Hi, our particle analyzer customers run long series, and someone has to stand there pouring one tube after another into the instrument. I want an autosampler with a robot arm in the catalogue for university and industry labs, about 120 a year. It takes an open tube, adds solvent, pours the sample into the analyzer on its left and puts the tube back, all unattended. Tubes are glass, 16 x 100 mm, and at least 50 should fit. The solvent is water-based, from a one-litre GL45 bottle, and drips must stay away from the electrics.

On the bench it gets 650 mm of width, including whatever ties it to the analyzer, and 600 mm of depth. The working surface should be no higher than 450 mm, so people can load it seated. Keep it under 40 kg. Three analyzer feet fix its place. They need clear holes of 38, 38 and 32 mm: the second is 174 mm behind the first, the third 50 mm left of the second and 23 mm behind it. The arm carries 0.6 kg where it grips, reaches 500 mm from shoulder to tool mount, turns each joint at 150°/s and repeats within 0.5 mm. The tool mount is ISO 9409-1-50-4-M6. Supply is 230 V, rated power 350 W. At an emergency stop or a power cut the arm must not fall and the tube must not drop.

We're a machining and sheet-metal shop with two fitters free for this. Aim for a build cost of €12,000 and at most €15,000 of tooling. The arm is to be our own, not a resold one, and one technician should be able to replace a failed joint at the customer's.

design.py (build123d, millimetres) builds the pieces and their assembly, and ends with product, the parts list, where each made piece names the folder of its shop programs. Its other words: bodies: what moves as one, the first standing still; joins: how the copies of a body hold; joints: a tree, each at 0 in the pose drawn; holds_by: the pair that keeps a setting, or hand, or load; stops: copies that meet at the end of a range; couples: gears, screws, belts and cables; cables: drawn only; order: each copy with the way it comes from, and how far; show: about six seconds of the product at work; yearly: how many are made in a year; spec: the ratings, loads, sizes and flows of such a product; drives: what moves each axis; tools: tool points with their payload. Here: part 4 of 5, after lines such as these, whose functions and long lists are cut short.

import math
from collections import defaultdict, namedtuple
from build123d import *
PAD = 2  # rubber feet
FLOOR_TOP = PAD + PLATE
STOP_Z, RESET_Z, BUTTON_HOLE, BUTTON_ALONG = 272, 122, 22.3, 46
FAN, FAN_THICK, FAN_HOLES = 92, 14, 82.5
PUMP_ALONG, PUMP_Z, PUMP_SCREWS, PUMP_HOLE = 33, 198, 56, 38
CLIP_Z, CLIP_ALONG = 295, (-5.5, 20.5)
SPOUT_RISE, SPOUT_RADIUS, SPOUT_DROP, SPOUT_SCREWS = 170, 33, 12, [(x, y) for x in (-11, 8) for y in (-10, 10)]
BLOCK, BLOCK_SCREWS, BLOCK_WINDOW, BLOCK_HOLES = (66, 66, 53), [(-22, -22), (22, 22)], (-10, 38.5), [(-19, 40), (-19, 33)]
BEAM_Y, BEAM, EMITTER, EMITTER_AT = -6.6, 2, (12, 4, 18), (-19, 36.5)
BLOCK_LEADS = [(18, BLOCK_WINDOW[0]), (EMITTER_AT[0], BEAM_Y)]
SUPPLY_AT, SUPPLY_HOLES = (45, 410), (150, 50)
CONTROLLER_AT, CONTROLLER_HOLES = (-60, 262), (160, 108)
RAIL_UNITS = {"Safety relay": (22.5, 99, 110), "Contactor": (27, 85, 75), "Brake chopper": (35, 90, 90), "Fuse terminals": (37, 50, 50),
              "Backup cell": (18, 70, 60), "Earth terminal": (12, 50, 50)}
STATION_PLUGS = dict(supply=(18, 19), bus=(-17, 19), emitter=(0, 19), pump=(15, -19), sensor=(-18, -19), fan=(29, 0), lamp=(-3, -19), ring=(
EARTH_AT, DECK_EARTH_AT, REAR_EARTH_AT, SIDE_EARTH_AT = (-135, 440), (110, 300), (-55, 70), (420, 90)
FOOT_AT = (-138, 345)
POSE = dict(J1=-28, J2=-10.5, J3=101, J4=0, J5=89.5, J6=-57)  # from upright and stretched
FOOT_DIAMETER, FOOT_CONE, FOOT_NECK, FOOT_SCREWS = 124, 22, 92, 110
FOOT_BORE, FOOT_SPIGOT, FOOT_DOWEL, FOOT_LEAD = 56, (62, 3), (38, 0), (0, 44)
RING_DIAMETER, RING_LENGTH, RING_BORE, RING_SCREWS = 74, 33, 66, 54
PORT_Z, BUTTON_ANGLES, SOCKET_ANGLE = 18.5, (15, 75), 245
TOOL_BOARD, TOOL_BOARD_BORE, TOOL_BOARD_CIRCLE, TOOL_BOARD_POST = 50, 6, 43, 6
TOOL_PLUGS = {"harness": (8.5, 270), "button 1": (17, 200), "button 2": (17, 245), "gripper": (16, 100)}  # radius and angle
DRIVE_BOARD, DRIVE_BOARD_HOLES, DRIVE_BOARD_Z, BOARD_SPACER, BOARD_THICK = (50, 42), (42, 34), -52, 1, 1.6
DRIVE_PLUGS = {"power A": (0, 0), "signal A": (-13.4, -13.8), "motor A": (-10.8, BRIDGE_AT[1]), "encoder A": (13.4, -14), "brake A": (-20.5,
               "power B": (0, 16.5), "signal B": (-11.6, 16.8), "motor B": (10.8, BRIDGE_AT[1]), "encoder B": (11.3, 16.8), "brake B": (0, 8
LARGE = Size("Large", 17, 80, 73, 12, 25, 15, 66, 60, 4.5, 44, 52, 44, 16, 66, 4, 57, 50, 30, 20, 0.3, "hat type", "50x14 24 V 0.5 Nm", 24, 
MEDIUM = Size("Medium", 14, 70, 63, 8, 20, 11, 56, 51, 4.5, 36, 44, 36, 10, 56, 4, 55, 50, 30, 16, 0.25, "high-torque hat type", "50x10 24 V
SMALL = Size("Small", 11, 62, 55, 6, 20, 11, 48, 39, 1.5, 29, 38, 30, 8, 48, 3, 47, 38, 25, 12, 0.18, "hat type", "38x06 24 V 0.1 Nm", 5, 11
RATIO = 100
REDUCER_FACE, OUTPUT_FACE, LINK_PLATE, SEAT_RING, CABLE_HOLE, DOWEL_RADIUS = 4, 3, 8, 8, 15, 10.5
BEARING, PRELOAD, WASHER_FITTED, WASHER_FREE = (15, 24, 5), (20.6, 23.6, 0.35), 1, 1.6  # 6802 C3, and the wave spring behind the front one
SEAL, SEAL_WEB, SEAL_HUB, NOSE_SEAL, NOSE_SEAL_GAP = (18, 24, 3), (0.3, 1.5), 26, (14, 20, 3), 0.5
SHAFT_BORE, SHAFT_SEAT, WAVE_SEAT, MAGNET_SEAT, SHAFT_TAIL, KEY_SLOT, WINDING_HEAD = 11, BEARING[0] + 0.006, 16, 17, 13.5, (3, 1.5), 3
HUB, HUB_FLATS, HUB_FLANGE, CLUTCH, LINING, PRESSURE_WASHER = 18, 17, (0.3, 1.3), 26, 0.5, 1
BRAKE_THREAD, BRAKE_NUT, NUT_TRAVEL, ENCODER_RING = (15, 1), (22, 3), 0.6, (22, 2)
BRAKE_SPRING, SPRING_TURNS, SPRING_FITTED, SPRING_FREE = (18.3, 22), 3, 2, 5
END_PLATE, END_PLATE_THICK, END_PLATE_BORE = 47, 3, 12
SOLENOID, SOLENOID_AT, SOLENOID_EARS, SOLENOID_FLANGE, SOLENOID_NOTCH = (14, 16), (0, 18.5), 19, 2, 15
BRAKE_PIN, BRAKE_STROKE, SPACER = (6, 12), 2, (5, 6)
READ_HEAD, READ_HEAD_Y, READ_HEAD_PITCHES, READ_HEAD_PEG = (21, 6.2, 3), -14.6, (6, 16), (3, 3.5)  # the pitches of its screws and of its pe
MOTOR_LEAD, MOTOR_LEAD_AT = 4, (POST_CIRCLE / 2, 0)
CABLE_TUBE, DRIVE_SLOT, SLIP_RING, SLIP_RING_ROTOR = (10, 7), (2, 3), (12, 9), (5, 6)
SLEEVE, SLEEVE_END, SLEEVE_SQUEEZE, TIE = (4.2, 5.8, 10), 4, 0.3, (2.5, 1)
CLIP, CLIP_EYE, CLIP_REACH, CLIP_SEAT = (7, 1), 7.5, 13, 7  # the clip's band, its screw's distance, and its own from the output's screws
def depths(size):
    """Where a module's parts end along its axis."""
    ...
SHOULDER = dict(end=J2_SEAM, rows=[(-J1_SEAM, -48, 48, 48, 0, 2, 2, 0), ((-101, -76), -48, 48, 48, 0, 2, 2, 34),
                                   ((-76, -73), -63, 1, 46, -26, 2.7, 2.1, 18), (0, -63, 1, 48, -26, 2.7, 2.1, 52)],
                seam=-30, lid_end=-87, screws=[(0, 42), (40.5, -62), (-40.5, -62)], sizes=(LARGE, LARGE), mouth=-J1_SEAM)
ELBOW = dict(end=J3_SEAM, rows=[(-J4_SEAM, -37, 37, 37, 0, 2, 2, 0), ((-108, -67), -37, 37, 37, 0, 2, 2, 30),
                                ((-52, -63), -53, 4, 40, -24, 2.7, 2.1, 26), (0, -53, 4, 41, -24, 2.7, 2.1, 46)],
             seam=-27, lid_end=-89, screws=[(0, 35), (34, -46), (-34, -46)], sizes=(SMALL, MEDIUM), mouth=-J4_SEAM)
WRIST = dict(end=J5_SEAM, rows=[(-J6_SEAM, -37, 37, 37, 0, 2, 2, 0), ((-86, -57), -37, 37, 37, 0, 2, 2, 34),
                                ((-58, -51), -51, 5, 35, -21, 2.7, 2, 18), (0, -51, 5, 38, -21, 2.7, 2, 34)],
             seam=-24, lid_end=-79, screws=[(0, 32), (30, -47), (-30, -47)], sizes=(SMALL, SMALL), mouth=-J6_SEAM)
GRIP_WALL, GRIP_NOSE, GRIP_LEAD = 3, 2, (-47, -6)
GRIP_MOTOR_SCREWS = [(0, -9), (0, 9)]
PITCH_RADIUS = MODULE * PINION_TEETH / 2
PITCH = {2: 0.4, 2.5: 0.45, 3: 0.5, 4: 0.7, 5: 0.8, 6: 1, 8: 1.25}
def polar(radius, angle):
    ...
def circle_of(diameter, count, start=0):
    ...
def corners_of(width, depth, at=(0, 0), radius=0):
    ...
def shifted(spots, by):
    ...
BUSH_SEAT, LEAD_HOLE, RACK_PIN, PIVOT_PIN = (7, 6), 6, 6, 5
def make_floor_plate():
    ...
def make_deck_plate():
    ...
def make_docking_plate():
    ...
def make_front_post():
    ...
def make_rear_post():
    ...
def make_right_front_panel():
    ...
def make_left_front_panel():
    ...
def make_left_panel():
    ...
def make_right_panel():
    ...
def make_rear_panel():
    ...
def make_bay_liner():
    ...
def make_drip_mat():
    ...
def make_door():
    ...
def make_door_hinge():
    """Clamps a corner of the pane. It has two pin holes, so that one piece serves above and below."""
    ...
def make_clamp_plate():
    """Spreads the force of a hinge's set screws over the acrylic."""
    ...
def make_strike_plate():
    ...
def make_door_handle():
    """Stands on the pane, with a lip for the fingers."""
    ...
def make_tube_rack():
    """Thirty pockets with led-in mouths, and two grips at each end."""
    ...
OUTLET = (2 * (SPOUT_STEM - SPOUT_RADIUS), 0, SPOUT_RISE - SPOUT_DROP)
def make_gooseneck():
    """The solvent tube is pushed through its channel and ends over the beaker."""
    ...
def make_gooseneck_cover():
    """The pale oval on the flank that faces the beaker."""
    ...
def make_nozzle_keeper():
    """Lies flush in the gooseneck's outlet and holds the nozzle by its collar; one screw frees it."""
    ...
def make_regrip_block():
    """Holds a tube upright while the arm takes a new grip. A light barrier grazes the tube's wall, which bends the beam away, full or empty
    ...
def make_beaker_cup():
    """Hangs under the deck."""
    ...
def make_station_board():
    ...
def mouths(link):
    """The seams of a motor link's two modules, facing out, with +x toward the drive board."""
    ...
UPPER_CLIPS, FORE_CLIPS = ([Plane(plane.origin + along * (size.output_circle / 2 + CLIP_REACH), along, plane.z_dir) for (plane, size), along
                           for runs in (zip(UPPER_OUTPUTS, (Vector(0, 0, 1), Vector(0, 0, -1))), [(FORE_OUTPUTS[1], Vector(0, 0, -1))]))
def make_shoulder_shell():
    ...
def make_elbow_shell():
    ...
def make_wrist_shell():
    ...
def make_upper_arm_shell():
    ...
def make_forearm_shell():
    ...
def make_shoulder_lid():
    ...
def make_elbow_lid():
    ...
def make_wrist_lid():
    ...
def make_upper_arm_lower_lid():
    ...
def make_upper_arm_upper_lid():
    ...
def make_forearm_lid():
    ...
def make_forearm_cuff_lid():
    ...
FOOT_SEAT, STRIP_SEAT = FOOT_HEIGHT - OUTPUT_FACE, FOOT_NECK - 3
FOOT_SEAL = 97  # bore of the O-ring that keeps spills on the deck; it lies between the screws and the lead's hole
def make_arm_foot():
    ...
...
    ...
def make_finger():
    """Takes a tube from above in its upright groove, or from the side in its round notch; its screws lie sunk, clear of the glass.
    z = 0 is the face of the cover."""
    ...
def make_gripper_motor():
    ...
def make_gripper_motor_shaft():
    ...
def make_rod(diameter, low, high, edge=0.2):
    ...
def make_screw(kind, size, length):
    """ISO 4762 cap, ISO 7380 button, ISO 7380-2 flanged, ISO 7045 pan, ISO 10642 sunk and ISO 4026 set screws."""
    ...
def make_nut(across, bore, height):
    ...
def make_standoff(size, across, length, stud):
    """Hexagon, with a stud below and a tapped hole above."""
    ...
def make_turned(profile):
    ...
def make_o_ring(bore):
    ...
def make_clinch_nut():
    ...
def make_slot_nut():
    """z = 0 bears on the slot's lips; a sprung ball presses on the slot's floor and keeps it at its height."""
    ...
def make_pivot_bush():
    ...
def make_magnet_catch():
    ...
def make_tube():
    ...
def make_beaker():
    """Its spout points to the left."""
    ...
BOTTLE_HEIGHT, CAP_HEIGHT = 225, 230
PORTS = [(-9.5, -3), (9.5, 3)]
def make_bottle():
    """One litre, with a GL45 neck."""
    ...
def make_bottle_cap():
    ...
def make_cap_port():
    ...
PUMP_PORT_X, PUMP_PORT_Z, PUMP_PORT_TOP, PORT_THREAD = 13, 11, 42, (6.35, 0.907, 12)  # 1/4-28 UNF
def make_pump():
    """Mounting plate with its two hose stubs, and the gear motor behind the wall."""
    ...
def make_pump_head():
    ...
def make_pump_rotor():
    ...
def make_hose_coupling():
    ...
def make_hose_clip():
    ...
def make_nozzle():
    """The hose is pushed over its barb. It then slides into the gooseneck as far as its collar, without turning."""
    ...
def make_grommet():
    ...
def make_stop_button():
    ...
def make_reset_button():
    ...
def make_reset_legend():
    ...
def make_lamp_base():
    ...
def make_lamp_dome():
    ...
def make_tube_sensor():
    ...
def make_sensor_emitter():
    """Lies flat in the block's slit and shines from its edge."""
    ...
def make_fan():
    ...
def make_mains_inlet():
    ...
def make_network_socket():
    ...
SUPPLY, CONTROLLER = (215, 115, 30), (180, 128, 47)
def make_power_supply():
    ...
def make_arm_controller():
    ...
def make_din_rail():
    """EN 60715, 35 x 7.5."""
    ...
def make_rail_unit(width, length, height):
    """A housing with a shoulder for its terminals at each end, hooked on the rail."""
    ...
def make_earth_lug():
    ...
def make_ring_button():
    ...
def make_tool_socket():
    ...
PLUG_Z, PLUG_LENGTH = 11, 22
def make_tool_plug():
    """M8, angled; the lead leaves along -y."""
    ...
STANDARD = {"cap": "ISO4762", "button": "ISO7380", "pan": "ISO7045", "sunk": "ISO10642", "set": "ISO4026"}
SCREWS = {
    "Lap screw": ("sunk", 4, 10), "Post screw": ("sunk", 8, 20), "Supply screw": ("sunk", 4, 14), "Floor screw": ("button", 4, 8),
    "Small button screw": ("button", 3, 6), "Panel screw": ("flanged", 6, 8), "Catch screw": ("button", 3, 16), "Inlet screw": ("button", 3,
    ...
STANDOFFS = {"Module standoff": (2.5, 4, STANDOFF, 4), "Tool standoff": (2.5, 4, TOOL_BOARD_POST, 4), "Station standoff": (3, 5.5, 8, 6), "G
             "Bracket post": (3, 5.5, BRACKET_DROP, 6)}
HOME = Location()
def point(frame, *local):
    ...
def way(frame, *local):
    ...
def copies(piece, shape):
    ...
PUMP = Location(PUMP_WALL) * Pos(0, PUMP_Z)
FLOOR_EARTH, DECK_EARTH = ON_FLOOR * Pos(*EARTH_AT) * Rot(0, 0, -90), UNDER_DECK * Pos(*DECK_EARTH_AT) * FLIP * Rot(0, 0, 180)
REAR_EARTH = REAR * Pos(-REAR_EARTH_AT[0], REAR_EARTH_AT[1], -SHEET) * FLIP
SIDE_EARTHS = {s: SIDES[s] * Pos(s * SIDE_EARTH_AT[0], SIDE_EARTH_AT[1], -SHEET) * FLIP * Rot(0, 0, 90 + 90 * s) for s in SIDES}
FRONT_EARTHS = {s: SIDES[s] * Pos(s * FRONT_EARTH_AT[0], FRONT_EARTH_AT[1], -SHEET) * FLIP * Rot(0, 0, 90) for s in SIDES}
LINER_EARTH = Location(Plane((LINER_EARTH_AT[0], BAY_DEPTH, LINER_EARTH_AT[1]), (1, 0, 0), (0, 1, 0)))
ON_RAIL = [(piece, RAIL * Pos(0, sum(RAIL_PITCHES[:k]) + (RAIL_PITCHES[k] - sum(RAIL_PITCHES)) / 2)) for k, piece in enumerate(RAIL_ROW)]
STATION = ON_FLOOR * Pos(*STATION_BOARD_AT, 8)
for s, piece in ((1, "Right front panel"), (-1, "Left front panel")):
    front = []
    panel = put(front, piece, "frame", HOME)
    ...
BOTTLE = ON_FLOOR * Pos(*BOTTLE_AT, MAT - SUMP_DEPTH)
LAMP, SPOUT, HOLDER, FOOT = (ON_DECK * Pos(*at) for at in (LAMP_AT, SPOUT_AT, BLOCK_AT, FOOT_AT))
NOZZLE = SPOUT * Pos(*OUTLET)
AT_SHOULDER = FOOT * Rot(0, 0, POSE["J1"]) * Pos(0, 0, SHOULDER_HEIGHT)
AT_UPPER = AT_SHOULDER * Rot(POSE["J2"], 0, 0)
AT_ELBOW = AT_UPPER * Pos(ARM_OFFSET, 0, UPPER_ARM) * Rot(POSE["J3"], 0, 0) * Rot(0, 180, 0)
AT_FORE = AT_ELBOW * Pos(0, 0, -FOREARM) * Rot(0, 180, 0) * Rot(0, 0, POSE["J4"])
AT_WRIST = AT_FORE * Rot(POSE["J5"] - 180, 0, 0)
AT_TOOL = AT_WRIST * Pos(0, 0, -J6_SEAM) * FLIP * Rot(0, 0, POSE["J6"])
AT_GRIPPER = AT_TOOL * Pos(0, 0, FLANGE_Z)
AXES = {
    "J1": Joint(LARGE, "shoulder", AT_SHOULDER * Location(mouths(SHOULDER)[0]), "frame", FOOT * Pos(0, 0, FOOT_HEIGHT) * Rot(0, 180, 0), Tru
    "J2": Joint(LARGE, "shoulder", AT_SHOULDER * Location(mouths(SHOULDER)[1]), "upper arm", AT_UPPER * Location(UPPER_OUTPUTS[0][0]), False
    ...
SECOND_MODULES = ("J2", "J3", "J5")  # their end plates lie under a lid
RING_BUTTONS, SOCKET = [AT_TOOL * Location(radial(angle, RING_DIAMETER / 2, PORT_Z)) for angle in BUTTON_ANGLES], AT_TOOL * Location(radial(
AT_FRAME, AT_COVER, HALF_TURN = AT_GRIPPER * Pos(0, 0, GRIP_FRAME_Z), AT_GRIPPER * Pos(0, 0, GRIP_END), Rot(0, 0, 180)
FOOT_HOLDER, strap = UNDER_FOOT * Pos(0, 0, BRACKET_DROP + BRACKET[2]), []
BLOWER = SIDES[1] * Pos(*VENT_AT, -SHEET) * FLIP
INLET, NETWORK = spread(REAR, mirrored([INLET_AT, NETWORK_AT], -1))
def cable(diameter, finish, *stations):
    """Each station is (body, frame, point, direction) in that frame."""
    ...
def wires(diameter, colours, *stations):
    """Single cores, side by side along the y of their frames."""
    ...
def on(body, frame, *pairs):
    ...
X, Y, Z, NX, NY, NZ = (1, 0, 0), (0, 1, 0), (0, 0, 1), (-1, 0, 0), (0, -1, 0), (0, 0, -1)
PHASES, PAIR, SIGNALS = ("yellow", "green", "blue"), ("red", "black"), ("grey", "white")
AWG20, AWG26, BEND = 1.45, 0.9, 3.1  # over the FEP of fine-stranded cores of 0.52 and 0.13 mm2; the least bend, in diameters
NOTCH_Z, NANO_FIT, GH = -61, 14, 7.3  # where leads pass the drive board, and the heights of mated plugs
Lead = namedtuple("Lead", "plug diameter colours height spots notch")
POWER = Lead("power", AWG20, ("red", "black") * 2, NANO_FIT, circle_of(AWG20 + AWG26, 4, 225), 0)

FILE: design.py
SIGNAL = Lead("signal", AWG26, ("orange", "violet", "brown", "yellow", "green"), GH, [*circle_of((AWG20 + AWG26) * math.sqrt(2), 4, 180), (0, 0)], 5.5)
MOTOR = Lead("motor", AWG20, PHASES, NANO_FIT, circle_of(1.7, 3, 225), -3)
TOOL_LEAD = Lead("signal", AWG26, ("orange", "black", "yellow", "green"), GH, circle_of(1.3, 4, 225), 5.5)
ENCODER_PAIR, BRAKE_PAIR = Lead("encoder", AWG26, SIGNALS, GH, circle_of(AWG26, 2, 270), -7), Lead("brake", AWG26, PAIR, GH, circle_of(AWG26, 2, 270), 7)
MOTOR_LINKS = {"shoulder": (SHOULDER, AT_SHOULDER), "elbow": (ELBOW, AT_ELBOW), "wrist": (WRIST, AT_WRIST)}


def cores(lead):
    """Each core's finish, its place in a bundle, and its place in a row."""
    count = len(lead.colours)
    return [(f"{colour} plastic", spot, (k - (count - 1) / 2) * lead.diameter) for k, (colour, spot) in enumerate(zip(lead.colours, lead.spots))]


def laid(body, frame, diameter, *corners):
    """Stations along straight runs, with the least bend at each corner."""
    points = [Vector(p) for p in corners]
    ways = [(b - a).normalized() for a, b in zip(points, points[1:])]
    pairs = [(points[0], ways[0])]
    for p, a, b in zip(points[1:], ways, ways[1:]):
        leg = BEND * diameter * math.tan(math.radians(a.get_angle(b)) / 2)
        pairs += [(p - a * leg, a), (p + b * leg, b)]
    pairs.append((points[-1], ways[-1]))
    kept = [pair for k, pair in enumerate(pairs) if k == 0 or (pair[0] - pairs[k - 1][0]).length > 0.2]
    return on(body, frame, *((tuple(at), tuple(heading)) for at, heading in kept))


def backwards(stations):
    return [(body, frame, at, tuple(-v for v in heading)) for body, frame, at, heading in stations[::-1]]


def to_board(body, k, lead, lane, *corners):
    """A core from a link's first (k = 0) or second module to its plug. corners: in the module's frame; the last lies clear behind the end plate."""
    link, frame = MOTOR_LINKS[body]
    plane, (x, y) = mouths(link)[k], DRIVE_PLUGS[f"{lead.plug} {'AB'[k]}"]
    *inside, clear = map(plane.from_local_coords, corners)
    plug = Vector(link["seam"] - BOARD_SPACER - BOARD_THICK - lead.height, lane - x, DRIVE_BOARD_Z + y)
    top = min(plug.X - BEND * lead.diameter, clear.X)
    if k:
        turns = [(top, clear.Y, clear.Z)]
    elif lead is MOTOR:
        turns = [(clear.X, clear.Y, NOTCH_Z), (top, lead.notch + lane, NOTCH_Z + 2)]
    else:
        turns = [clear, (link["seam"] + 1, lead.notch + lane, NOTCH_Z), (top, lead.notch + lane, NOTCH_Z)]
    return laid(body, frame, lead.diameter, *inside, *turns, (top, plug.Y, plug.Z), plug)


def through_joint(name, lead, spot, lane):
    """A core from a drive board, through the sleeve and the cable tube of a joint, out into the driven link."""
    joint = AXES[name]
    end = depths(joint.size).plate - END_PLATE_THICK - SLEEVE_END
    inside = to_board(joint.holder, int(name in SECOND_MODULES), lead, lane, (*spot, end + SLEEVE[2]), (*spot, end - BEND * lead.diameter))
    return [*backwards(inside), (joint.driven, joint.out, (*spot, LINK_PLATE - 2), Z)]


def through_clip(body, frame, spot):
    """A core from the mouth of a cable tube, over the output's screws and through the clip's sleeve."""
    y, z = spot[1], LINK_PLATE + SPACER[1] + CLIP_RISE + spot[0]
    return on(body, frame, *(((x, y, z), X) for x in (-CLIP_REACH - 2, -SLEEVE[2] / 2, SLEEVE[2] / 2)))


def harness(lead):
    """Three lengths of loose cores, from the controller to the wrist."""
    lengths = []
    for finish, (u, v), lane in cores(lead):
        y = lane + (2.5 if lead is SIGNAL else -2.9)
        below = [*on("frame", Pos(0, y), (port(-78, 45), Z), ((*FOOT_AT, 250), Z)), *on("frame", FOOT_HOLDER, *(((u, v, SLEEVE_END - z), NZ) for z in (0, SLEEVE[2])))]
        lower, higher = (through_clip("upper arm", AT_UPPER * Location(plane), (u, v)) for plane in UPPER_CLIPS)
        upper = [*lower, *on("upper arm", AT_UPPER, ((40, y, 72), Z), ((4, y, 108), (-1, 0, 0.35)), ((-34, y, 146), Z)), *backwards(higher)]
        fore = [*on("forearm", AT_FORE, ((13, y, -64.5), X)), *backwards(through_clip("forearm", AT_FORE * Location(FORE_CLIPS[0]), (u, v)))]
        for first, between, last in ((None, below, "J1"), ("J2", upper, "J3"), ("J4", fore, "J5")):
            start = through_joint(first, lead, (u, v), lane) if first else []
            lengths.append(cable(lead.diameter, finish, *start, *between, *backwards(through_joint(last, lead, (u, v), lane))))
    return lengths


def module_leads(body):
    """Motor, encoder and brake leads of both modules of a link."""
    leads = []
    for k, size in enumerate(MOTOR_LINKS[body][0]["sizes"]):
        d, head = depths(size), min(size.stator / 2 - 2.5, MOTOR_LEAD_AT[0] - 1)
        for finish, (x, y), lane in cores(MOTOR):
            sleeve = [(MOTOR_LEAD_AT[0] + x, y, z) for z in (d.stator - 3, d.plate - END_PLATE_THICK - BEND * AWG20)]
            leads.append(cable(AWG20, finish, *to_board(body, k, MOTOR, lane, (head + x, y, d.stator + 0.5), *sleeve)))
        for finish, spot, lane in cores(ENCODER_PAIR):
            peg = [(*shifted([spot], READ_HEAD_PEGS[0])[0], d.plate - READ_HEAD_PEG[1] - rise) for rise in (0, BEND * AWG26)]
            leads.append(cable(AWG26, finish, *to_board(body, k, ENCODER_PAIR, lane, *peg)))
        for finish, spot, lane in cores(BRAKE_PAIR):
            side = [(reach, SOLENOID_AT[1] + spot[1], d.back - SPACER[1] - SOLENOID[1] + 2.5) for reach in (SOLENOID[0] / 2, SOLENOID[0] / 2 + 4)]
            leads.append(cable(AWG26, finish, *to_board(body, k, BRAKE_PAIR, lane, *side)))
    return leads


def tool_plug(name, lane):
    """A core's last two corners over an upright plug of the tool board."""
    x, y = polar(TOOL_PLUGS[name][0], TOOL_PLUGS[name][1])
    mouth = LINK_PLATE + TOOL_BOARD_POST + BOARD_THICK + GH
    return [(*shifted([polar(lane, TOOL_PLUGS[name][1] + 90)], (x, y))[0], z) for z in (mouth + BEND * AWG26, mouth)]


def tool_leads():
    """Both sides of the slip ring, and the leads of the tool ring's ports. These cross to the far side of the board, and so are long enough
    to be plugged with the flange held beside it."""
    leads, flange = [], depths(SMALL).plate - END_PLATE_THICK
    for finish, (x, y), lane in cores(TOOL_LEAD):
        turn = flange - SLIP_RING[1] - BEND * AWG26
        leads.append(cable(AWG26, finish, *to_board("wrist", 0, TOOL_LEAD, lane, (x, y, flange - SLIP_RING[1]), (x, y, turn), (14, TOOL_LEAD.notch + lane, turn))))
        over = tool_plug("harness", lane)
        leads.append(cable(AWG26, finish, *laid("tool", AT_TOOL, AWG26, (x, y, flange + SLIP_RING_ROTOR[1]), (x, y, over[0][2]), *over)))
    for (angle, _), name in zip(RING_PORTS, ("button 1", "button 2", "gripper")):
        for finish, _, lane in cores(BRAKE_PAIR):
            over = tool_plug(name, lane)
            corners = [(*polar(radius, angle + turn + 2 * lane), z) for radius, turn, z in ((RING_DIAMETER / 2 - 9, 0, PORT_Z), (23, 0, PORT_Z), (18 + lane, 30, over[0][2]), (18 + lane, 105, over[0][2]))]
            leads.append(cable(AWG26, finish, *laid("tool", AT_TOOL, AWG26, *corners, *over)))
    return leads


def station_plug(name):
    return point(STATION, *STATION_PLUGS[name], 8.5), NZ


def fixed(diameter, finish, *pairs):
    return cable(diameter, finish, *on("frame", HOME, *pairs))


def near(at, x, y, z):
    return at[0] + x, at[1] + y, FLOOR_TOP + z


def earth_wire(lug, *pairs):
    return fixed(2.5, "green PVC", *pairs, (point(lug, 42, 0, 14), way(lug, -1, 0, -0.6)), (point(lug, 16, 0, 2), way(lug, *NX)))


RELAY, FIRST_CONTACTOR, SECOND_CONTACTOR, CHOPPER, FUSES, CELL, EARTH_BAR = ON_RAIL


def terminal(unit, side, y=0):
    """On the shoulder of a rail unit, toward +x or -x."""
    _, length, height = RAIL_UNITS[unit[0]]
    return point(unit[1], side * (length / 2 - 7), y, height - 20)


def jumper(diameter, colour, start, end, top, *between):
    """Up from one terminal to that height over the floor, and down into another."""
    return cable(diameter, f"{colour} PVC", *laid("frame", HOME, diameter, start, *((*spot[:2], FLOOR_TOP + top) for spot in (start, *between, end)), end))


def port(x, y):
    return near(CONTROLLER_AT, x, y, CONTROLLER[2])


# Mains 230 V 2 A: inlet with switch and fuse -> power supply, by a sheathed lead of three cores. Earth goes from the inlet to the floor plate,
# the rear panel and the earth terminal, and from there to the deck, the side and front panels and the liner; each has a screw or stud of its own.
# 24 V 14.6 A from the supply -> fuse terminals, which feed these rails:
# - motors, 12 A: both contactors in series -> brake chopper (26.5 V, 50 W, takes the 5 J of a stop and the 30 W of a descent) -> controller's arm port,
#   on two AWG 20 cores a pole (7 A each). The controller keeps the sum of the six motors under 10 A; a large one takes 6 A at rated torque and speed.
#   Each drive board has 760 uF of polymer capacitors, good for 5.8 A of ripple against 2.9 A from each of its bridges; all three charge with 0.7 J;
# - pump, 1 A: second poles of both contactors -> station board;
# - never switched, 3 A: safety relay, controller, station board (fan, dome lamp, lamp ring, light barrier);
# - arm logic, never switched, 1 A on AWG 26: drive boards, encoders, tool board and gripper (0.5 A), which so keeps its tube at a stop;
# - release, 1 A on AWG 26: through two delayed contacts of the safety relay -> the bridges' torque-off inputs and the six brake solenoids.
#   These are pulled in one after another, with 0.6 A for 50 ms, and then held at a quarter duty: 0.8 A at the most;
# - backup, 3.6 V from the cell, on AWG 26: the encoders' turn counters while the mains is off.
# The stop button's two opening contacts and the reset button go to the safety relay. It tells the controller to brake, and after 0.5 s drops
# release and both contactors; their mirror contacts lie in its reset circuit, so a welded one bars the restart.
# Arm harness, nine loose cores with CAN: controller -> J1 tube -> shoulder board -> J2, J3 tubes -> elbow board -> J4, J5 tubes -> wrist board;
# from there logic, ground and CAN go through the slip ring and the J6 tube to the tool board. The cores are sleeved and gripped at both ends of
# each twist: by a tie at the end plates of J1 to J5 and under the foot, by two clips in the upper arm, and by one between J4 and J5 in the forearm.
# Each drive board runs two motors (three AWG 20 phases each, 6.2 A rated and 8 A peak), reads their encoders (grey and white) and switches their
# brake solenoids (red and black). The tool board reads the ring buttons and feeds the gripper through the M8 socket.
# Leads are threaded first, and their contacts are then clicked into the plugs. On no board does a plug with 24 V fit a socket of lower voltage.
CABLES = [
    *harness(POWER), *harness(SIGNAL), *(lead for body in MOTOR_LINKS for lead in module_leads(body)), *tool_leads(),
    cable(3.5, "black rubber", ("tool", SOCKET * HALF_TURN, (0, -PLUG_LENGTH, PLUG_Z), NY), *on("tool", AT_GRIPPER, ((*GRIP_LEAD, -1), Z), ((*GRIP_LEAD, 10), Z), ((-10, -7, 27), (1, 0.2, 0)))),
    cable(6, "grey PVC", *laid("frame", HOME, 6, point(INLET, 0, -10, -30), point(INLET, 0, -10, -50), near(SUPPLY_AT, -100, 28.5, 48), near(SUPPLY_AT, -100, 28.5, 14))),
    fixed(2.5, "green PVC", (point(INLET, 8, 10, -30), NY), (near(EARTH_AT, 0, -55, 25), NZ), (near(EARTH_AT, 0, -16, 2), Y)),
    cable(2.5, "green PVC", *laid("frame", HOME, 2.5, point(INLET, 8, 14, -30), point(INLET, 8, 14, -39), *(point(REAR_EARTH, x, 0, z) for x, z in ((25, 37.5), (25, 2), (16, 2))))),
    fixed(2.5, "green PVC", (point(INLET, 8, 18, -30), NY), (near(SUPPLY_AT, -40, -40, 75), X), (near(SUPPLY_AT, 25, -70, 60), (1, -0.3, -0.5)), (terminal(EARTH_BAR, -1, 4), NZ)),
    earth_wire(SIDE_EARTHS[1], (terminal(EARTH_BAR, 1, 4), Z), (point(EARTH_BAR[1], 40, 20, 75), Y)),
    earth_wire(SIDE_EARTHS[-1], (terminal(EARTH_BAR, -1, 1), Z), (point(EARTH_BAR[1], -70, 15, 110), NX), (point(EARTH_BAR[1], -230, 20, 100), NX)),
    earth_wire(DECK_EARTH, (terminal(EARTH_BAR, 1, 1), Z), (point(EARTH_BAR[1], -70, -25, 300), Z)),
    earth_wire(FRONT_EARTHS[1], (terminal(EARTH_BAR, 1, -3), Z), ((158, 290, 70), NY), ((158, 180, 45), NY), ((158, 105, 35), NY)),
    earth_wire(FRONT_EARTHS[-1], (terminal(EARTH_BAR, -1, -2), Z), ((20, 300, 100), (-1, -1, 0)), ((-120, 140, 50), (-1, -1.5, -0.3))),
    earth_wire(LINER_EARTH, (terminal(EARTH_BAR, -1, -5), Z), ((35, 290, 85), NY), ((35, 160, 65), NY)),
    fixed(6, "red PVC", (near(SUPPLY_AT, -100, -30, 14), Z), (near(SUPPLY_AT, -30, -70, 110), X), (point(FUSES[1], -18, 10, 65), NZ), (terminal(FUSES, -1, 10), NZ)),
    jumper(5, "red", terminal(FUSES, 1, -12), terminal(FIRST_CONTACTOR, 1, -4), 125, point(CHOPPER[1], 46, 0, 0)),
    jumper(4, "red", terminal(FIRST_CONTACTOR, -1, -2), terminal(SECOND_CONTACTOR, -1, -2), 72),
    jumper(4, "red", terminal(SECOND_CONTACTOR, 1), terminal(CHOPPER, 1), 86),
    jumper(5, "red", terminal(CHOPPER, -1), port(80, -4), 90),
    jumper(3, "red", terminal(SECOND_CONTACTOR, -1, 8), station_plug("supply")[0], 70),
    jumper(3, "red", terminal(FUSES, -1, -14), station_plug("supply")[0], 60, point(FUSES[1], -60, -14, 0)),
    jumper(4, "red", terminal(FUSES, -1, -4), port(80, 25), 65),
    jumper(3, "red", terminal(FUSES, 1, 4), terminal(RELAY, 1, 7), 140),
    jumper(3, "blue", terminal(RELAY, -1, 7), terminal(FIRST_CONTACTOR, -1, 8), 101),
    jumper(3, "blue", terminal(RELAY, -1, 2), terminal(SECOND_CONTACTOR, -1, 3), 110),
    jumper(3, "blue", terminal(RELAY, -1, -2), port(80, -35), 118),
    jumper(2.5, "brown", terminal(CELL, -1), port(80, 45), 58),
    jumper(3, "grey", port(45, -50), station_plug("bus")[0], 70),
    fixed(5, "blue PVC", (point(NETWORK, 0, 0, -24), NY), (port(-40, 52), NZ)),
    fixed(4, "yellow PVC", (point(STOP, 0, 0, -47), way(STOP, *NZ)), ((150, 115, 240), (0, 1, -0.7)), (point(RELAY[1], 43, -6, 125), NZ), (terminal(RELAY, 1, -6), NZ)),
    fixed(4, "grey PVC", (point(RESET, 0, 0, -39), way(RESET, *NZ)), ((100, 112, 140), (-1, 1, 0.3)), (point(RELAY[1], -43, -7, 115), NZ), (terminal(RELAY, -1, -7), NZ)),
    fixed(4, "red PVC", (point(PUMP, 0, 0, -58), way(PUMP, *NZ)), ((80, 175, 175), NX), station_plug("pump")),
    *wires(1.3, PAIR, *on("frame", HOME, (point(BLOWER, 0, FAN / 2, 7), NZ), ((100, 190, 200), NX), station_plug("fan"))),
    fixed(4, "black PVC", (point(LAMP, 0, 0, -22), NZ), ((130, 110, 320), Y), station_plug("lamp")),
    *(fixed(3.5, "black PVC", (point(HOLDER, *spot, z), NZ), (point(HOLDER, *spot, -15), NZ), ((-100, y, 250), NZ), station_plug(name))
      for spot, z, y, name in zip(BLOCK_LEADS, (BLOCK_WINDOW[1] - 6, EMITTER_AT[1] - EMITTER[2] / 2), (140, 160), ("sensor", "emitter"))),
    *wires(1, PAIR, *on("frame", FOOT * Rot(0, 0, 90), ((FOOT_LEAD[1], 0, FOOT_CONE + 3), NZ), ((FOOT_LEAD[1], 0, -30), NZ)), ("frame", HOME, *station_plug("ring"))),
    # Solvent: dip tube and suction hose to the pump; delivery hose through the deck and the gooseneck to the nozzle's barb.
    fixed(4, "white PTFE", (point(BOTTLE, 20, 0, 10), (-0.6, 0, 1)), (point(BOTTLE, *PORTS[0], 120), Z), (point(BOTTLE, *PORTS[0], CAP_HEIGHT + 35), Z),
          ((16, 66, 331), (1, 0.12, 0)), (point(PUMP, PUMP_PORT_X, CLIP_Z - PUMP_Z + 4, PUMP_PORT_Z), NZ), (point(PUMP, PUMP_PORT_X, 43, PUMP_PORT_Z), NZ)),
    fixed(4, "white PTFE", (point(PUMP, -PUMP_PORT_X, 43, PUMP_PORT_Z), Z), (point(PUMP, -PUMP_PORT_X, CLIP_Z - PUMP_Z + 25, PUMP_PORT_Z), Z), (point(SPOUT, 0, 0, -12), Z),
          (point(SPOUT, 0, 0, SPOUT_RISE), Z), (point(SPOUT, OUTLET[0] / 2, 0, SPOUT_RISE - OUTLET[0] / 2), NX), (point(NOZZLE, 0.5, 0, SPOUT_DROP + 6), (-0.15, 0, -1)), (point(NOZZLE, 0, 0, SPOUT_DROP), NZ)),
]

if __name__ == "__main__":
    assembly = Compound(children=[
        *copies("Floor plate", make_floor_plate()),  # Floor plate
        *copies("Docking plate", make_docking_plate()),  # Docking plate

        *copies("Lap screw", make_screw(*SCREWS["Lap screw"])),  # Lap screw
        *copies("Front post", make_front_post()),  # Front post
        *copies("Rear post", make_rear_post()),  # Rear post
        *copies("Post screw", make_screw(*SCREWS["Post screw"])),  # Post screw
        *copies("Slot nut", make_slot_nut()),  # Slot nut
        *copies("Power supply", make_power_supply()),  # Power supply
        *copies("Arm controller", make_arm_controller()),  # Arm controller
        *copies("Supply screw", make_screw(*SCREWS["Supply screw"])),  # Supply screw
        *copies("Rubber foot", make_turned([(0, -PAD), (8.4, -PAD), (10, 0), (0, 0)])),  # Rubber foot
        *copies("DIN rail", make_din_rail()),  # DIN rail
        *copies("Safety relay", make_rail_unit(*RAIL_UNITS["Safety relay"])),  # Safety relay
        *copies("Contactor", make_rail_unit(*RAIL_UNITS["Contactor"])),  # Contactor
        *copies("Brake chopper", make_rail_unit(*RAIL_UNITS["Brake chopper"])),  # Brake chopper
        *copies("Backup cell", make_rail_unit(*RAIL_UNITS["Backup cell"])),  # Backup cell
        *copies("Fuse terminals", make_rail_unit(*RAIL_UNITS["Fuse terminals"])),  # Fuse terminals
        *copies("Earth terminal", make_rail_unit(*RAIL_UNITS["Earth terminal"])),  # Earth terminal
        *copies("Floor screw", make_screw(*SCREWS["Floor screw"])),  # Floor screw
        *copies("Earth lug", make_earth_lug()),  # Earth lug
        *copies("Toothed washer", make_sleeve(4.3, 8, 0, 0.5)),  # Toothed washer
        *copies("Station standoff", make_standoff(*STANDOFFS["Station standoff"])),  # Station standoff
        *copies("Station board", make_station_board()),  # Station board
        *copies("Small button screw", make_screw(*SCREWS["Small button screw"])),  # Small button screw
        *copies("Drip mat", make_drip_mat()),  # Drip mat
        *copies("Bay liner", make_bay_liner()),  # Bay liner
        *copies("Clinch nut", make_clinch_nut()),  # Clinch nut
        *copies("Pale earth stud", make_rod(4, 0, 8)),  # Pale earth stud
        *copies("Pump", make_pump()),  # Pump
        *copies("Pump head", make_pump_head()),  # Pump head
        *copies("Pump rotor", make_pump_rotor()),  # Pump rotor
        *copies("Hose coupling", make_hose_coupling()),  # Hose coupling
        *copies("Hose clip", make_hose_clip()),  # Hose clip
        *copies("Right front panel", make_right_front_panel()),  # Right front panel
        *copies("Stop legend", make_sleeve(BUTTON_HOLE, 43, 0, 1)),  # Stop legend
        *copies("Stop button", make_stop_button()),  # Stop button
        *copies("Button nut", make_nut(27, 22, 4)),  # Button nut
        *copies("Reset legend", make_reset_legend()),  # Reset legend
        *copies("Reset button", make_reset_button()),  # Reset button
        *copies("Panel screw", make_screw(*SCREWS["Panel screw"])),  # Panel screw
        *copies("Left front panel", make_left_front_panel()),  # Left front panel
        *copies("Magnet catch", make_magnet_catch()),  # Magnet catch
        *copies("Catch screw", make_screw(*SCREWS["Catch screw"])),  # Catch screw
        *copies("Bottle", make_bottle()),  # Bottle
        *copies("Bottle cap", make_bottle_cap()),  # Bottle cap
        *copies("Cap port", make_cap_port()),  # Cap port
        *copies("Pivot bush", make_pivot_bush()),  # Pivot bush
        *copies("Door", make_door()),  # Door
        *copies("Door hinge", make_door_hinge()),  # Door hinge
        *copies("Clamp plate", make_clamp_plate()),  # Clamp plate
        *copies("Hinge set screw", make_screw(*SCREWS["Hinge set screw"])),  # Hinge set screw
        *copies("Pivot pin", make_rod(PIVOT_PIN, 0, 12, 0.5)),  # Pivot pin
        *copies("Door handle", make_door_handle()),  # Door handle
        *copies("Insert", make_sleeve(4, 5, -6, 0)),  # Insert
        *copies("Strike plate", make_strike_plate()),  # Strike plate
        *copies("Handle screw", make_screw(*SCREWS["Handle screw"])),  # Handle screw
        *copies("Deck plate", make_deck_plate()),  # Deck plate
        *copies("Rack pin", make_rod(RACK_PIN, 0, 16, 0.6)),  # Rack pin
        *copies("Foot dowel", make_rod(RACK_PIN, 0, 16, 0.6)),  # Foot dowel
        *copies("Beaker cup", make_beaker_cup()),  # Beaker cup
        *copies("Cup screw", make_screw(*SCREWS["Cup screw"])),  # Cup screw
        *copies("Grommet", make_grommet()),  # Grommet
        *copies("Lamp base", make_lamp_base()),  # Lamp base
        *copies("Lamp dome", make_lamp_dome()),  # Lamp dome
        *copies("Lamp nut", make_nut(36, 30, 6)),  # Lamp nut
        *copies("Gooseneck", make_gooseneck()),  # Gooseneck
        *copies("Small insert", make_sleeve(2.5, 3.5, -4, 0)),  # Small insert
        *copies("Gooseneck cover", make_gooseneck_cover()),  # Gooseneck cover
        *copies("Nozzle", make_nozzle()),  # Nozzle
        *copies("Nozzle keeper", make_nozzle_keeper()),  # Nozzle keeper
        *copies("Keeper screw", make_screw(*SCREWS["Keeper screw"])),  # Keeper screw
        *copies("Deck screw", make_screw(*SCREWS["Deck screw"])),  # Deck screw
        *copies("Regrip block", make_regrip_block()),  # Regrip block
        *copies("Tube sensor", make_tube_sensor()),  # Tube sensor
        *copies("Sensor screw", make_screw("pan", 2.9, 13)),  # Sensor screw
        *copies("Sensor emitter", make_sensor_emitter()),  # Sensor emitter
        *copies("Emitter screw", make_screw(*SCREWS["Emitter screw"])),  # Emitter screw
        *copies("Left panel", make_left_panel()),  # Left panel
        *copies("Earth stud", make_rod(4, 0, 8)),  # Earth stud
        *copies("Earth nut", make_nut(7, 4, 3.2)),  # Earth nut
        *copies("Right panel", make_right_panel()),  # Right panel
        *copies("Stud", make_rod(3, 0, 20)),  # Stud
        *copies("Fan", make_fan()),  # Fan
        *copies("Nut", make_nut(5.5, 3, 2.4)),  # Nut
        *copies("Rear panel", make_rear_panel()),  # Rear panel
        *copies("Mains inlet", make_mains_inlet()),  # Mains inlet
        *copies("Inlet screw", make_screw(*SCREWS["Inlet screw"])),  # Inlet screw
        *copies("Network socket", make_network_socket()),  # Network socket
        *copies("Socket nut", make_nut(25, 20, 4)),  # Socket nut
        *copies("Foot O-ring", make_o_ring(FOOT_SEAL)),  # Foot O-ring
        *copies("Arm foot", make_arm_foot()),  # Arm foot
        *copies("Lamp strip", make_sleeve(STRIP_SEAT + 0.1, FOOT_NECK - 0.3, 0, 5)),  # Lamp strip
        *copies("Lamp ring", make_lamp_ring()),  # Lamp ring
        *copies("Shoulder shell", make_shoulder_shell()),  # Shoulder shell
        *copies("Large motor housing", make_motor_housing(LARGE)),  # Large motor housing
        *copies("Module dowel", make_rod(3, 0, 10, 0.3)),  # Module dowel
        *copies("Plate dowel", make_rod(3, 0, 20, 0.3)),  # Plate dowel
        *copies("Bearing outer ring", make_bearing_outer_ring()),  # Bearing outer ring
        *copies("Bearing inner ring", make_bearing_inner_ring()),  # Bearing inner ring
        *copies("Large stator", make_stator(LARGE)),  # Large stator
        *copies("Lead sleeve", make_lead_sleeve()),  # Lead sleeve
        *copies("Large rotor shaft", make_rotor_shaft(LARGE)),  # Large rotor shaft
        *copies("Large rotor", make_rotor(LARGE)),  # Large rotor
        *copies("Large seal plate", make_seal_plate(LARGE)),  # Large seal plate
        *copies("Shaft seal", make_shaft_seal(*SEAL)),  # Shaft seal
        *copies("Nose seal", make_shaft_seal(*NOSE_SEAL)),  # Nose seal
        *copies("Large wave generator", make_wave_generator(LARGE)),  # Large wave generator
        *copies("Preload spring", make_wave_spring(*PRELOAD)),  # Preload spring
        *copies("Large O-ring", make_o_ring(seal_bore(LARGE))),  # Large O-ring
        *copies("Large reducer", make_reducer(LARGE)),  # Large reducer
        *copies("Large reducer output", make_reducer_output(LARGE)),  # Large reducer output
        *copies("Brake hub", make_brake_hub()),  # Brake hub
        *copies("Brake star", make_brake_star()),  # Brake star
        *copies("Brake lining", make_sleeve(STAR_BORE + 0.2, CLUTCH, 0, LINING)),  # Brake lining
        *copies("Pressure washer", make_pressure_washer()),  # Pressure washer
        *copies("Large wave washer", make_brake_spring(LARGE)),  # Large wave washer
        *copies("Brake nut", make_brake_nut()),  # Brake nut
        *copies("Encoder ring", make_sleeve(SHAFT_TAIL + 0.06, ENCODER_RING[0], 0, ENCODER_RING[1])),  # Encoder ring
        *copies("Module standoff", make_standoff(*STANDOFFS["Module standoff"])),  # Module standoff
        *copies("End plate", make_end_plate()),  # End plate
        *copies("Harness holder", make_harness_holder()),  # Harness holder
        *copies("Holder screw", make_screw(*SCREWS["Holder screw"])),  # Holder screw
        *copies("Harness sleeve", make_harness_sleeve()),  # Harness sleeve
        *copies("Cable tie", make_cable_tie()),  # Cable tie
        *copies("Harness clip", make_harness_clip()),  # Harness clip
        *copies("Spacer", make_sleeve(2.7, SPACER[0], 0, SPACER[1])),  # Spacer
        *copies("Spacer screw", make_screw(*SCREWS["Spacer screw"])),  # Spacer screw
        *copies("Bracket post", make_standoff(*STANDOFFS["Bracket post"])),  # Bracket post
        *copies("Harness bracket", make_harness_bracket()),  # Harness bracket
        *copies("Bracket screw", make_screw(*SCREWS["Bracket screw"])),  # Bracket screw
        *copies("Slip ring", make_slip_ring()),  # Slip ring
        *copies("Slip ring rotor", make_slip_ring_rotor()),  # Slip ring rotor
        *copies("Brake solenoid", make_solenoid()),  # Brake solenoid
        *copies("Brake pin", make_brake_pin()),  # Brake pin
        *copies("Encoder read head", make_read_head()),  # Encoder read head
        *copies("Read head screw", make_screw(*SCREWS["Read head screw"])),  # Read head screw
        *copies("Pan screw", make_screw(*SCREWS["Pan screw"])),  # Pan screw
        *copies("Large cable tube", make_cable_tube(LARGE)),  # Large cable tube
        *copies("Output dowel", make_rod(2, 0, 6)),  # Output dowel
        *copies("Module screw M3x25", make_screw(*SCREWS["Module screw M3x25"])),  # Module screw M3x25
        *copies("Board spacer", make_sleeve(2.7, 5, 0, BOARD_SPACER)),  # Board spacer
        *copies("Thermal pad", make_thermal_pad()),  # Thermal pad
        *copies("Drive board", make_drive_board()),  # Drive board
        *copies("Board screw", make_screw(*SCREWS["Board screw"])),  # Board screw
        *copies("Shoulder lid", make_shoulder_lid()),  # Shoulder lid
        *copies("Lid screw", make_screw(*SCREWS["Lid screw"])),  # Lid screw
        *copies("Output screw", make_screw(*SCREWS["Output screw"])),  # Output screw
        *copies("Upper arm shell", make_upper_arm_shell()),  # Upper arm shell
        *copies("Upper arm lower lid", make_upper_arm_lower_lid()),  # Upper arm lower lid
        *copies("Elbow shell", make_elbow_shell()),  # Elbow shell
        *copies("Medium motor housing", make_motor_housing(MEDIUM)),  # Medium motor housing
        *copies("Medium stator", make_stator(MEDIUM)),  # Medium stator
        *copies("Medium rotor shaft", make_rotor_shaft(MEDIUM)),  # Medium rotor shaft
        *copies("Medium rotor", make_rotor(MEDIUM)),  # Medium rotor
        *copies("Medium wave generator", make_wave_generator(MEDIUM)),  # Medium wave generator
        *copies("Medium O-ring", make_o_ring(seal_bore(MEDIUM))),  # Medium O-ring
        *copies("Medium reducer", make_reducer(MEDIUM)),  # Medium reducer
        *copies("Medium reducer output", make_reducer_output(MEDIUM)),  # Medium reducer output
        *copies("Medium wave washer", make_brake_spring(MEDIUM)),  # Medium wave washer
        *copies("Medium cable tube", make_cable_tube(MEDIUM)),  # Medium cable tube
        *copies("Module screw M3x20", make_screw(*SCREWS["Module screw M3x20"])),  # Module screw M3x20
        *copies("Small motor housing", make_motor_housing(SMALL)),  # Small motor housing
        *copies("Small stator", make_stator(SMALL)),  # Small stator
        *copies("Small rotor shaft", make_rotor_shaft(SMALL)),  # Small rotor shaft
        *copies("Small rotor", make_rotor(SMALL)),  # Small rotor
        *copies("Small seal plate", make_seal_plate(SMALL)),  # Small seal plate
        *copies("Small wave generator", make_wave_generator(SMALL)),  # Small wave generator
        *copies("Small O-ring", make_o_ring(seal_bore(SMALL))),  # Small O-ring
        *copies("Small reducer", make_reducer(SMALL)),  # Small reducer
        *copies("Small reducer output", make_reducer_output(SMALL)),  # Small reducer output
        *copies("Small wave washer", make_brake_spring(SMALL)),  # Small wave washer
        *copies("Small cable tube", make_cable_tube(SMALL)),  # Small cable tube
        *copies("Elbow lid", make_elbow_lid()),  # Elbow lid
        *copies("Upper arm upper lid", make_upper_arm_upper_lid()),  # Upper arm upper lid
        *copies("Forearm shell", make_forearm_shell()),  # Forearm shell
        *copies("Forearm cuff lid", make_forearm_cuff_lid()),  # Forearm cuff lid
        *copies("Wrist shell", make_wrist_shell()),  # Wrist shell
        *copies("Wrist lid", make_wrist_lid()),  # Wrist lid
        *copies("Forearm lid", make_forearm_lid()),  # Forearm lid
        *copies("Tool hub", make_tool_hub()),  # Tool hub
        *copies("Hub dowel", make_rod(3, 0, 30, 0.3)),  # Hub dowel
        *copies("Tool standoff", make_standoff(*STANDOFFS["Tool standoff"])),  # Tool standoff
        *copies("Tool board", make_tool_board()),  # Tool board
        *copies("Tool flange", make_tool_flange()),  # Tool flange
        *copies("Ring button", make_ring_button()),  # Ring button
        *copies("Tool socket", make_tool_socket()),  # Tool socket
        *copies("Flange dowel", make_rod(6, 0, 12, 0.6)),  # Flange dowel
        *copies("Flange screw", make_screw(*SCREWS["Flange screw"])),  # Flange screw
        *copies("Gripper plate", make_gripper_plate()),  # Gripper plate
        *copies("Gripper screw", make_screw(*SCREWS["Gripper screw"])),  # Gripper screw
        *copies("Gripper post", make_standoff(*STANDOFFS["Gripper post"])),  # Gripper post
        *copies("Gripper frame", make_gripper_frame()),  # Gripper frame
        *copies("Gripper motor", make_gripper_motor()),  # Gripper motor
        *copies("Gripper motor shaft", make_gripper_motor_shaft()),  # Gripper motor shaft
        *copies("Motor screw", make_screw(*SCREWS["Motor screw"])),  # Motor screw
        *copies("Gripper pinion", make_gripper_pinion()),  # Gripper pinion
        *copies("Jaw rack", make_jaw_rack()),  # Jaw rack
        *copies("Gripper cover", make_gripper_cover()),  # Gripper cover
        *copies("Cover screw", make_screw(*SCREWS["Cover screw"])),  # Cover screw
        *copies("Gripper housing", make_gripper_housing()),  # Gripper housing
        *copies("Rim screw", make_screw(*SCREWS["Rim screw"])),  # Rim screw
        *copies("Lobe screw", make_screw(*SCREWS["Lobe screw"])),  # Lobe screw
        *copies("Finger", make_finger()),  # Finger
        *copies("Finger screw", make_screw(*SCREWS["Finger screw"])),  # Finger screw
        *copies("Tool plug", make_tool_plug()),  # Tool plug
        *copies("Foot screw", make_screw(*SCREWS["Foot screw"])),  # Foot screw
        *copies("Beaker", make_beaker()),  # Beaker
        *copies("Tube rack", make_tube_rack()),  # Tube rack
        *copies("Sample tube", make_tube()),  # Sample tube
    ])


# ================================================================ product
def made(name, material, finish, **more):
    return {name: {"folder": name.lower().replace(" ", "_"), "material": material, "finish": finish, **more}}


def bought(name, what, finish=None, grams=None, threads=()):
    return {name: {"bought": what, **{key: value for key, value in (("finish", finish), ("grams", grams), ("threads", list(threads))) if value}}}


def thread(size, z0, z1, at=(0, 0), male=False, pitch=None):
    return {"male": male, "d": size, "pitch": pitch or PITCH[size], "from": [*at, z0], "to": [*at, z1]}


def wave_spring(name, kind, bore, outside, thick, free):
    return {name: {"bought": f"{kind} {bore} x {outside} x {thick}, {free} high", "material": "spring steel", "finish": "blackened steel", "flexible": True}}


def module_pieces(size):
    kind, gear = size.name, f"strain wave reducer size {size.gear} ratio {RATIO}, {size.grade}, hollow, with crossed roller bearing and lip seal"
    motor = f"frameless brushless motor {size.motor}"
    return {**made(f"{kind} motor housing", ALUMINIUM, "aluminium"), **made(f"{kind} rotor shaft", "steel C45", "steel"), **made(f"{kind} cable tube", "acetal (POM)", "white plastic"),
            **bought(f"{kind} reducer", gear, "steel", size.grams[0]), **bought(f"{kind} wave generator", gear, "steel", size.grams[2]),
            **bought(f"{kind} reducer output", gear, "steel", size.grams[1], [thread(3, OUTPUT_FACE, OUTPUT_FACE - 7, at) for at in circle_of(size.output_circle, size.output_screws)]),
            **bought(f"{kind} stator", motor, "copper", size.grams[3]), **bought(f"{kind} rotor", motor, "blackened steel", size.grams[4]),
            **wave_spring(f"{kind} wave washer", f"crest-to-crest wave spring of {SPRING_TURNS} turns,", *BRAKE_SPRING, size.washer, SPRING_FREE),
            **bought(f"{kind} O-ring", f"ORING {seal_bore(size)}x1")}


ALUMINIUM, SHEET_METAL, CASTING = "aluminium 6061-T6", "aluminium 5052-H32", "aluminium A356"
WHITE, BLACK, PALE, DARK = "#f6f7fa paint", "#17181c plastic", "#e2e5ec paint", "#2c3550 paint"
PUMP_NAME, LAMP_NAME = "peristaltic pump 24 V 0.5 A, 200 rpm gear motor with encoder", "dome lamp 50 mm, LED 24 V 1 W, M30"
PUMP_THREADS = [{"male": False, "d": PORT_THREAD[0], "pitch": PORT_THREAD[1], "from": [x, PUMP_PORT_TOP, PUMP_PORT_Z], "to": [x, PUMP_PORT_TOP - PORT_THREAD[2] - 1, PUMP_PORT_Z]}
                for x in (PUMP_PORT_X, -PUMP_PORT_X)]
SLIP_RING_NAME = "capsule slip ring 12 mm with flange and drive pin, 4 circuits of 2 A"
GRIP_MOTOR = "planetary gear motor 22 mm, 24 V 6 W, 0.3 Nm, 60 rpm, with encoder"
ENCODER = "absolute multi-turn magnetic encoder, 17 bit, with battery-backed turn counter"
BRAKE = "spring-applied pin brake solenoid 14 x 16, 24 V, 0.9 W holding and 14 W to pull in, bears 1 kN across its pin"
PIECES = {key: value for entry in (
    *[made(name, ALUMINIUM, "anodised aluminium") for name in ("Floor plate", "Deck plate", "Docking plate", "Door hinge", "Tool flange", "Tool hub", "Gripper plate", "Gripper frame")],
    *[made(name, "aluminium 6063-T6", "aluminium") for name in ("Front post", "Rear post")],
    *[made(name, SHEET_METAL, PALE) for name in ("Right front panel", "Left front panel", "Bay liner")],
    *[made(name, SHEET_METAL, DARK) for name in ("Right panel", "Left panel", "Rear panel")],
    made("Drip mat", "rubber EPDM", "black rubber"), made("Door", "acrylic", "clear"), *[made(name, "stainless steel 430", "stainless steel") for name in ("Strike plate", "Clamp plate")],
    *[made(name, "PA12", BLACK) for name in ("Door handle", "Gooseneck", "Regrip block", "Gripper housing", "Finger")], made("Beaker cup", "PA12", "white plastic"),
    made("Tube rack", "acetal (POM)", BLACK),
    *[made(name, "FR4", "green plastic") for name in ("Station board", "Drive board", "Tool board")],
    *[made(f"{name} shell", CASTING, WHITE) for name in ("Shoulder", "Upper arm", "Elbow", "Forearm", "Wrist")],
    *[made(f"{name} lid", "PA12", WHITE) for name in ("Shoulder", "Upper arm lower", "Upper arm upper", "Elbow", "Forearm", "Forearm cuff", "Wrist")],
    bought("Foot O-ring", f"ORING {FOOT_SEAL}x1"), made("Arm foot", ALUMINIUM, WHITE), made("Lamp ring", "acrylic", "#39466e plastic"),
    made("Brake star", "stainless spring steel 301", "stainless steel"), made("Pressure washer", "stainless steel 304", "stainless steel"), made("Brake hub", "steel C45", "steel"),
    made("End plate", SHEET_METAL, "aluminium"), *[made(f"{name} seal plate", ALUMINIUM, "aluminium") for name in ("Large", "Small")],
    made("Gripper cover", "acetal (POM)", BLACK), made("Gripper pinion", "steel C45", "steel"), made("Jaw rack", "brass C360", "brass"),
    *[module_pieces(size) for size in (LARGE, MEDIUM, SMALL)],
    made("Harness bracket", SHEET_METAL, "aluminium"), *[made(name, "PA12", BLACK) for name in ("Harness holder", "Nozzle keeper")], made("Gooseneck cover", "PA12", "white plastic"),
    bought("Bearing outer ring", "BEARING 6802"), bought("Bearing inner ring", "BEARING 6802"),
    wave_spring("Preload spring", "wave washer", *PRELOAD, WASHER_FREE), bought("Shaft seal", "rubber NBR lip seal 18 x 24 x 3", "black rubber", 1),
    bought("Nose seal", "rubber NBR lip seal 14 x 20 x 3", "black rubber", 0.8),
    bought("Lead sleeve", "polyamide cable sleeve 4 x 3.3", "black plastic", 0.1), bought("Brake lining", "friction lining ring 18.4 x 26 x 0.5", "brown plastic", 0.25),
    bought("Slip ring", SLIP_RING_NAME, "black plastic", 4), bought("Slip ring rotor", SLIP_RING_NAME, "black plastic", 1),
    {"Thermal pad": {"bought": "self-adhesive thermal pad 8 x 18 x 1.2, 3 W/mK", "material": "silicone", "finish": "grey rubber", "grams": 0.5}},
    bought("Encoder ring", ENCODER + ", ring", "blackened steel", 3),
    bought("Encoder read head", ENCODER + ", read head", "black plastic", 2, [thread(2, 0, READ_HEAD[2], at) for at in READ_HEAD_SCREWS]),
    bought("Brake solenoid", BRAKE, "steel", 16), bought("Brake pin", BRAKE, "steel", 2.6),
    bought("Brake nut", "thin slotted round nut M15x1, self-locking", "zinc steel", None, [thread(BRAKE_THREAD[0], 0, BRAKE_NUT[1], pitch=BRAKE_THREAD[1])]),
    {"Harness sleeve": {"bought": "silicone sleeve 4 x 0.8, 10 long", "material": "silicone", "finish": "grey rubber", "grams": 0.15}},
    bought("Cable tie", "nylon cable tie 2.5 wide, 80 N", "black plastic", 0.1), bought("Harness clip", "nylon P-clip 5.5 mm", "black plastic", 0.3),
    bought("Grommet", "rubber cable grommet 3.5 for a 6 mm hole", "black rubber", 0.2),
    *[bought(name, f"hexagon standoff M{size:g}x{length}, male and female", "brass", None, [thread(size, 0, -stud, male=True), thread(size, length, max(length - 4 * size, 1))])
      for name, (size, _, length, stud) in STANDOFFS.items()],
    bought("Board spacer", "spacer sleeve 2.7x5x1", "brass"), bought("Spacer", "spacer sleeve 2.7x5x6", "zinc steel"), bought("Small insert", "INSERT M2.5x4"),
    *[bought(name, f"{STANDARD[kind]} M{size:g}x{length}", "zinc steel" if kind in ("button", "sunk") else None) for name, (kind, size, length) in SCREWS.items() if kind != "flanged"],
    bought("Panel screw", "flanged button screw M6x8, ISO 7380-2", "chrome", 4, [thread(6, 0, -8, male=True)]),
    bought("Sensor screw", "TAPPING 2.9x13"), bought("Stud", "STUD M3x20", DARK), bought("Nut", "ISO4032 M3"), bought("Clinch nut", "CLINCH M3"), bought("Insert", "INSERT M4x6"),
    bought("Module dowel", "ISO2338 3x10"), bought("Plate dowel", "ISO2338 3x20"), bought("Hub dowel", "ISO2338 3x30"), bought("Foot dowel", "ISO2338 6x16"),
    bought("Output dowel", "ISO2338 2x6"), bought("Flange dowel", "ISO2338 6x12"), bought("Rack pin", "ISO2338 6x16"), bought("Pivot pin", "ISO2338 5x12"),
    bought("Rubber foot", "FOOT 20x2"), bought("Slot nut", "slot nut M6 for slot 8, with spring ball", "zinc steel", 8, [thread(6, 1.5, -5)]),
    bought("Pivot bush", "flanged plain bush 5x7x6", "grey plastic", 0.3), bought("Magnet catch", "magnet catch 20 N", "black plastic", 14),
    bought("Sample tube", "glass test tube 16 x 100", "clear", 10), bought("Beaker", "glass beaker 100 ml", "clear", 42),
    bought("Bottle", "glass laboratory bottle 1 litre GL45", "clear", 520, [thread(45, BOTTLE_HEIGHT, 206, male=True, pitch=4)]),
    bought("Bottle cap", "screw cap GL45 with two ports", "#1238d8 plastic", 22, [thread(45, 204, BOTTLE_HEIGHT, pitch=4), *(thread(8, CAP_HEIGHT + 2, BOTTLE_HEIGHT, at) for at in PORTS)]),
    bought("Cap port", "hose fitting M8 with knurled cap", "#1238d8 plastic", 6, [thread(8, 0, -7, male=True)]),
    bought("Pump", PUMP_NAME, "dark grey plastic", 190, PUMP_THREADS), bought("Pump head", PUMP_NAME, "clear", 9), bought("Pump rotor", PUMP_NAME, "white plastic", 8),
    bought("Hose coupling", "ferrule coupling for 4 mm hose, 1/4-28", "white plastic", 2, [thread(PORT_THREAD[0], 0, -PORT_THREAD[2], male=True, pitch=PORT_THREAD[1])]),
    bought("Hose clip", "screw-on hose clip 4 mm", "black plastic", 1),
    bought("Nozzle", "PEEK dosing nozzle with collar and hose barb", "white plastic", 0.5),
    bought("Stop button", "emergency stop button 22 mm, twist release, 2 NC 24 V 3 A", "#7c8cb4 plastic", 45, [thread(22, 0, -14, male=True, pitch=1)]),
    bought("Reset button", "push button 22 mm, 1 NO 24 V 3 A", "chrome", 35, [thread(22, 0, -14, male=True, pitch=1)]),
    bought("Stop legend", "round legend plate 43 mm", "#8fa2d0 plastic", 2), bought("Reset legend", "legend plate 28 x 49", "stainless steel", 3),
    bought("Button nut", "panel nut M22x1", "black plastic", 3, [thread(22, 0, 4, pitch=1)]),
    bought("Lamp base", LAMP_NAME, "black plastic", 40, [thread(30, 0, -22, male=True, pitch=1.5)]), bought("Lamp dome", LAMP_NAME, "#8cf59b plastic", 10),
    bought("Lamp nut", "panel nut M30x1.5", "black plastic", 4, [thread(30, 0, 6, pitch=1.5)]),
    bought("Lamp strip", "flexible LED strip 24 V 1 W", "white plastic", 3), bought("Tube sensor", "miniature through-beam sensor 24 V, receiver", "black plastic", 4),
    bought("Sensor emitter", "miniature through-beam sensor 24 V, emitter", "black plastic", 3, [thread(2.5, EMITTER[1], 0, at) for at in BLOCK_HOLES]),
    bought("Fan", "fan 92 x 14, 24 V 1.5 W", "black plastic", 70),
    bought("Mains inlet", "mains inlet IEC C14 with two-pole switch and fuse, 250 V 4 A", "black plastic", 45),
    bought("Network socket", "RJ45 feed-through socket M20", "black plastic", 15, [thread(20, 0, -24, male=True, pitch=1.5)]),
    bought("Socket nut", "panel nut M20x1.5", "black plastic", 3, [thread(20, 0, 4, pitch=1.5)]),
    bought("Power supply", "enclosed power supply 230 V to 24 V 14.6 A 350 W", "aluminium", 760, [thread(4, 0, 6, at) for at in corners_of(*SUPPLY_HOLES)]),
    bought("Arm controller", "robot controller 24 V with CAN and Ethernet", "dark grey paint", 1100, [thread(4, 0, 6, at) for at in corners_of(*CONTROLLER_HOLES)]),
    bought("DIN rail", "DIN rail 35 x 7.5", "zinc steel", 72), bought("Safety relay", "two-channel safety relay 24 V with delayed contacts and rail clip", "yellow plastic", 230),
    bought("Contactor", "two-pole contactor 24 V 25 A with mirror contact and rail clip", "light grey plastic", 190),
    bought("Brake chopper", "shunt regulator 26.5 V 50 W with resistor and rail clip", "aluminium", 240),
    bought("Backup cell", "battery holder with rail clip and protected lithium cell 3.6 V AA", "grey plastic", 55),
    bought("Fuse terminals", "terminal block with five fuses, 12 A, 3 A and three of 1 A, and rail clip", "grey plastic", 90),
    bought("Earth terminal", "earth terminal block with rail clip", "green plastic", 30), bought("Pale earth stud", "STUD M4x8", PALE),
    bought("Earth stud", "STUD M4x8", DARK), bought("Earth nut", "ISO4032 M4"), bought("Earth lug", "ring terminal M4", "brass", 1), bought("Toothed washer", "toothed lock washer 4.3, DIN 6797", "zinc steel"),
    bought("Ring button", "push button 12 mm 24 V", "chrome", 5, [thread(12, 0, -9, male=True, pitch=1)]),
    bought("Tool socket", "M8 panel socket, 8 pins", "chrome", 4, [thread(8, 0, -9, male=True, pitch=1), thread(8, 5, 1.5, male=True, pitch=1)]),
    bought("Tool plug", "M8 angled plug, 8 pins", "black plastic", 8, [thread(8, 1.5, 5, pitch=1)]),
    bought("Gripper motor", GRIP_MOTOR, "steel", 95, [thread(2, 0, -4.5, at) for at in GRIP_MOTOR_SCREWS]), bought("Gripper motor shaft", GRIP_MOTOR, "steel", 2),
) for key, value in entry.items()}

JAW_RATIO = math.radians(PITCH_RADIUS)
OVER_TUBE, AT_TUBE, LIFTED = (48.9, 9.5, 85.5, 0, 85, 48.9), (48.9, 10, 89, 0, 81, 48.9), (48.9, 13, 56.4, 0, 110.6, 48.9)
OVER_BLOCK, AT_BLOCK = (-3.7, 19.4, 48, 0, 112.6, -3.7), (-3.7, 15.4, 82.4, 0, 82.2, -3.7)
SWUNG_OUT, UNDER_NOZZLE, POURING = (-45, 30, 100, 65, 95, 18), (-27.9, 51.6, 109.8, 77.7, 94.1, 18.2), (-50, 34, 123, 132, 74, 137)


def go(angles, seconds, **more):
    return {"move": {**{name: round(angle - POSE[name], 1) for name, angle in zip(POSE, angles)}, **more}, "seconds": seconds}
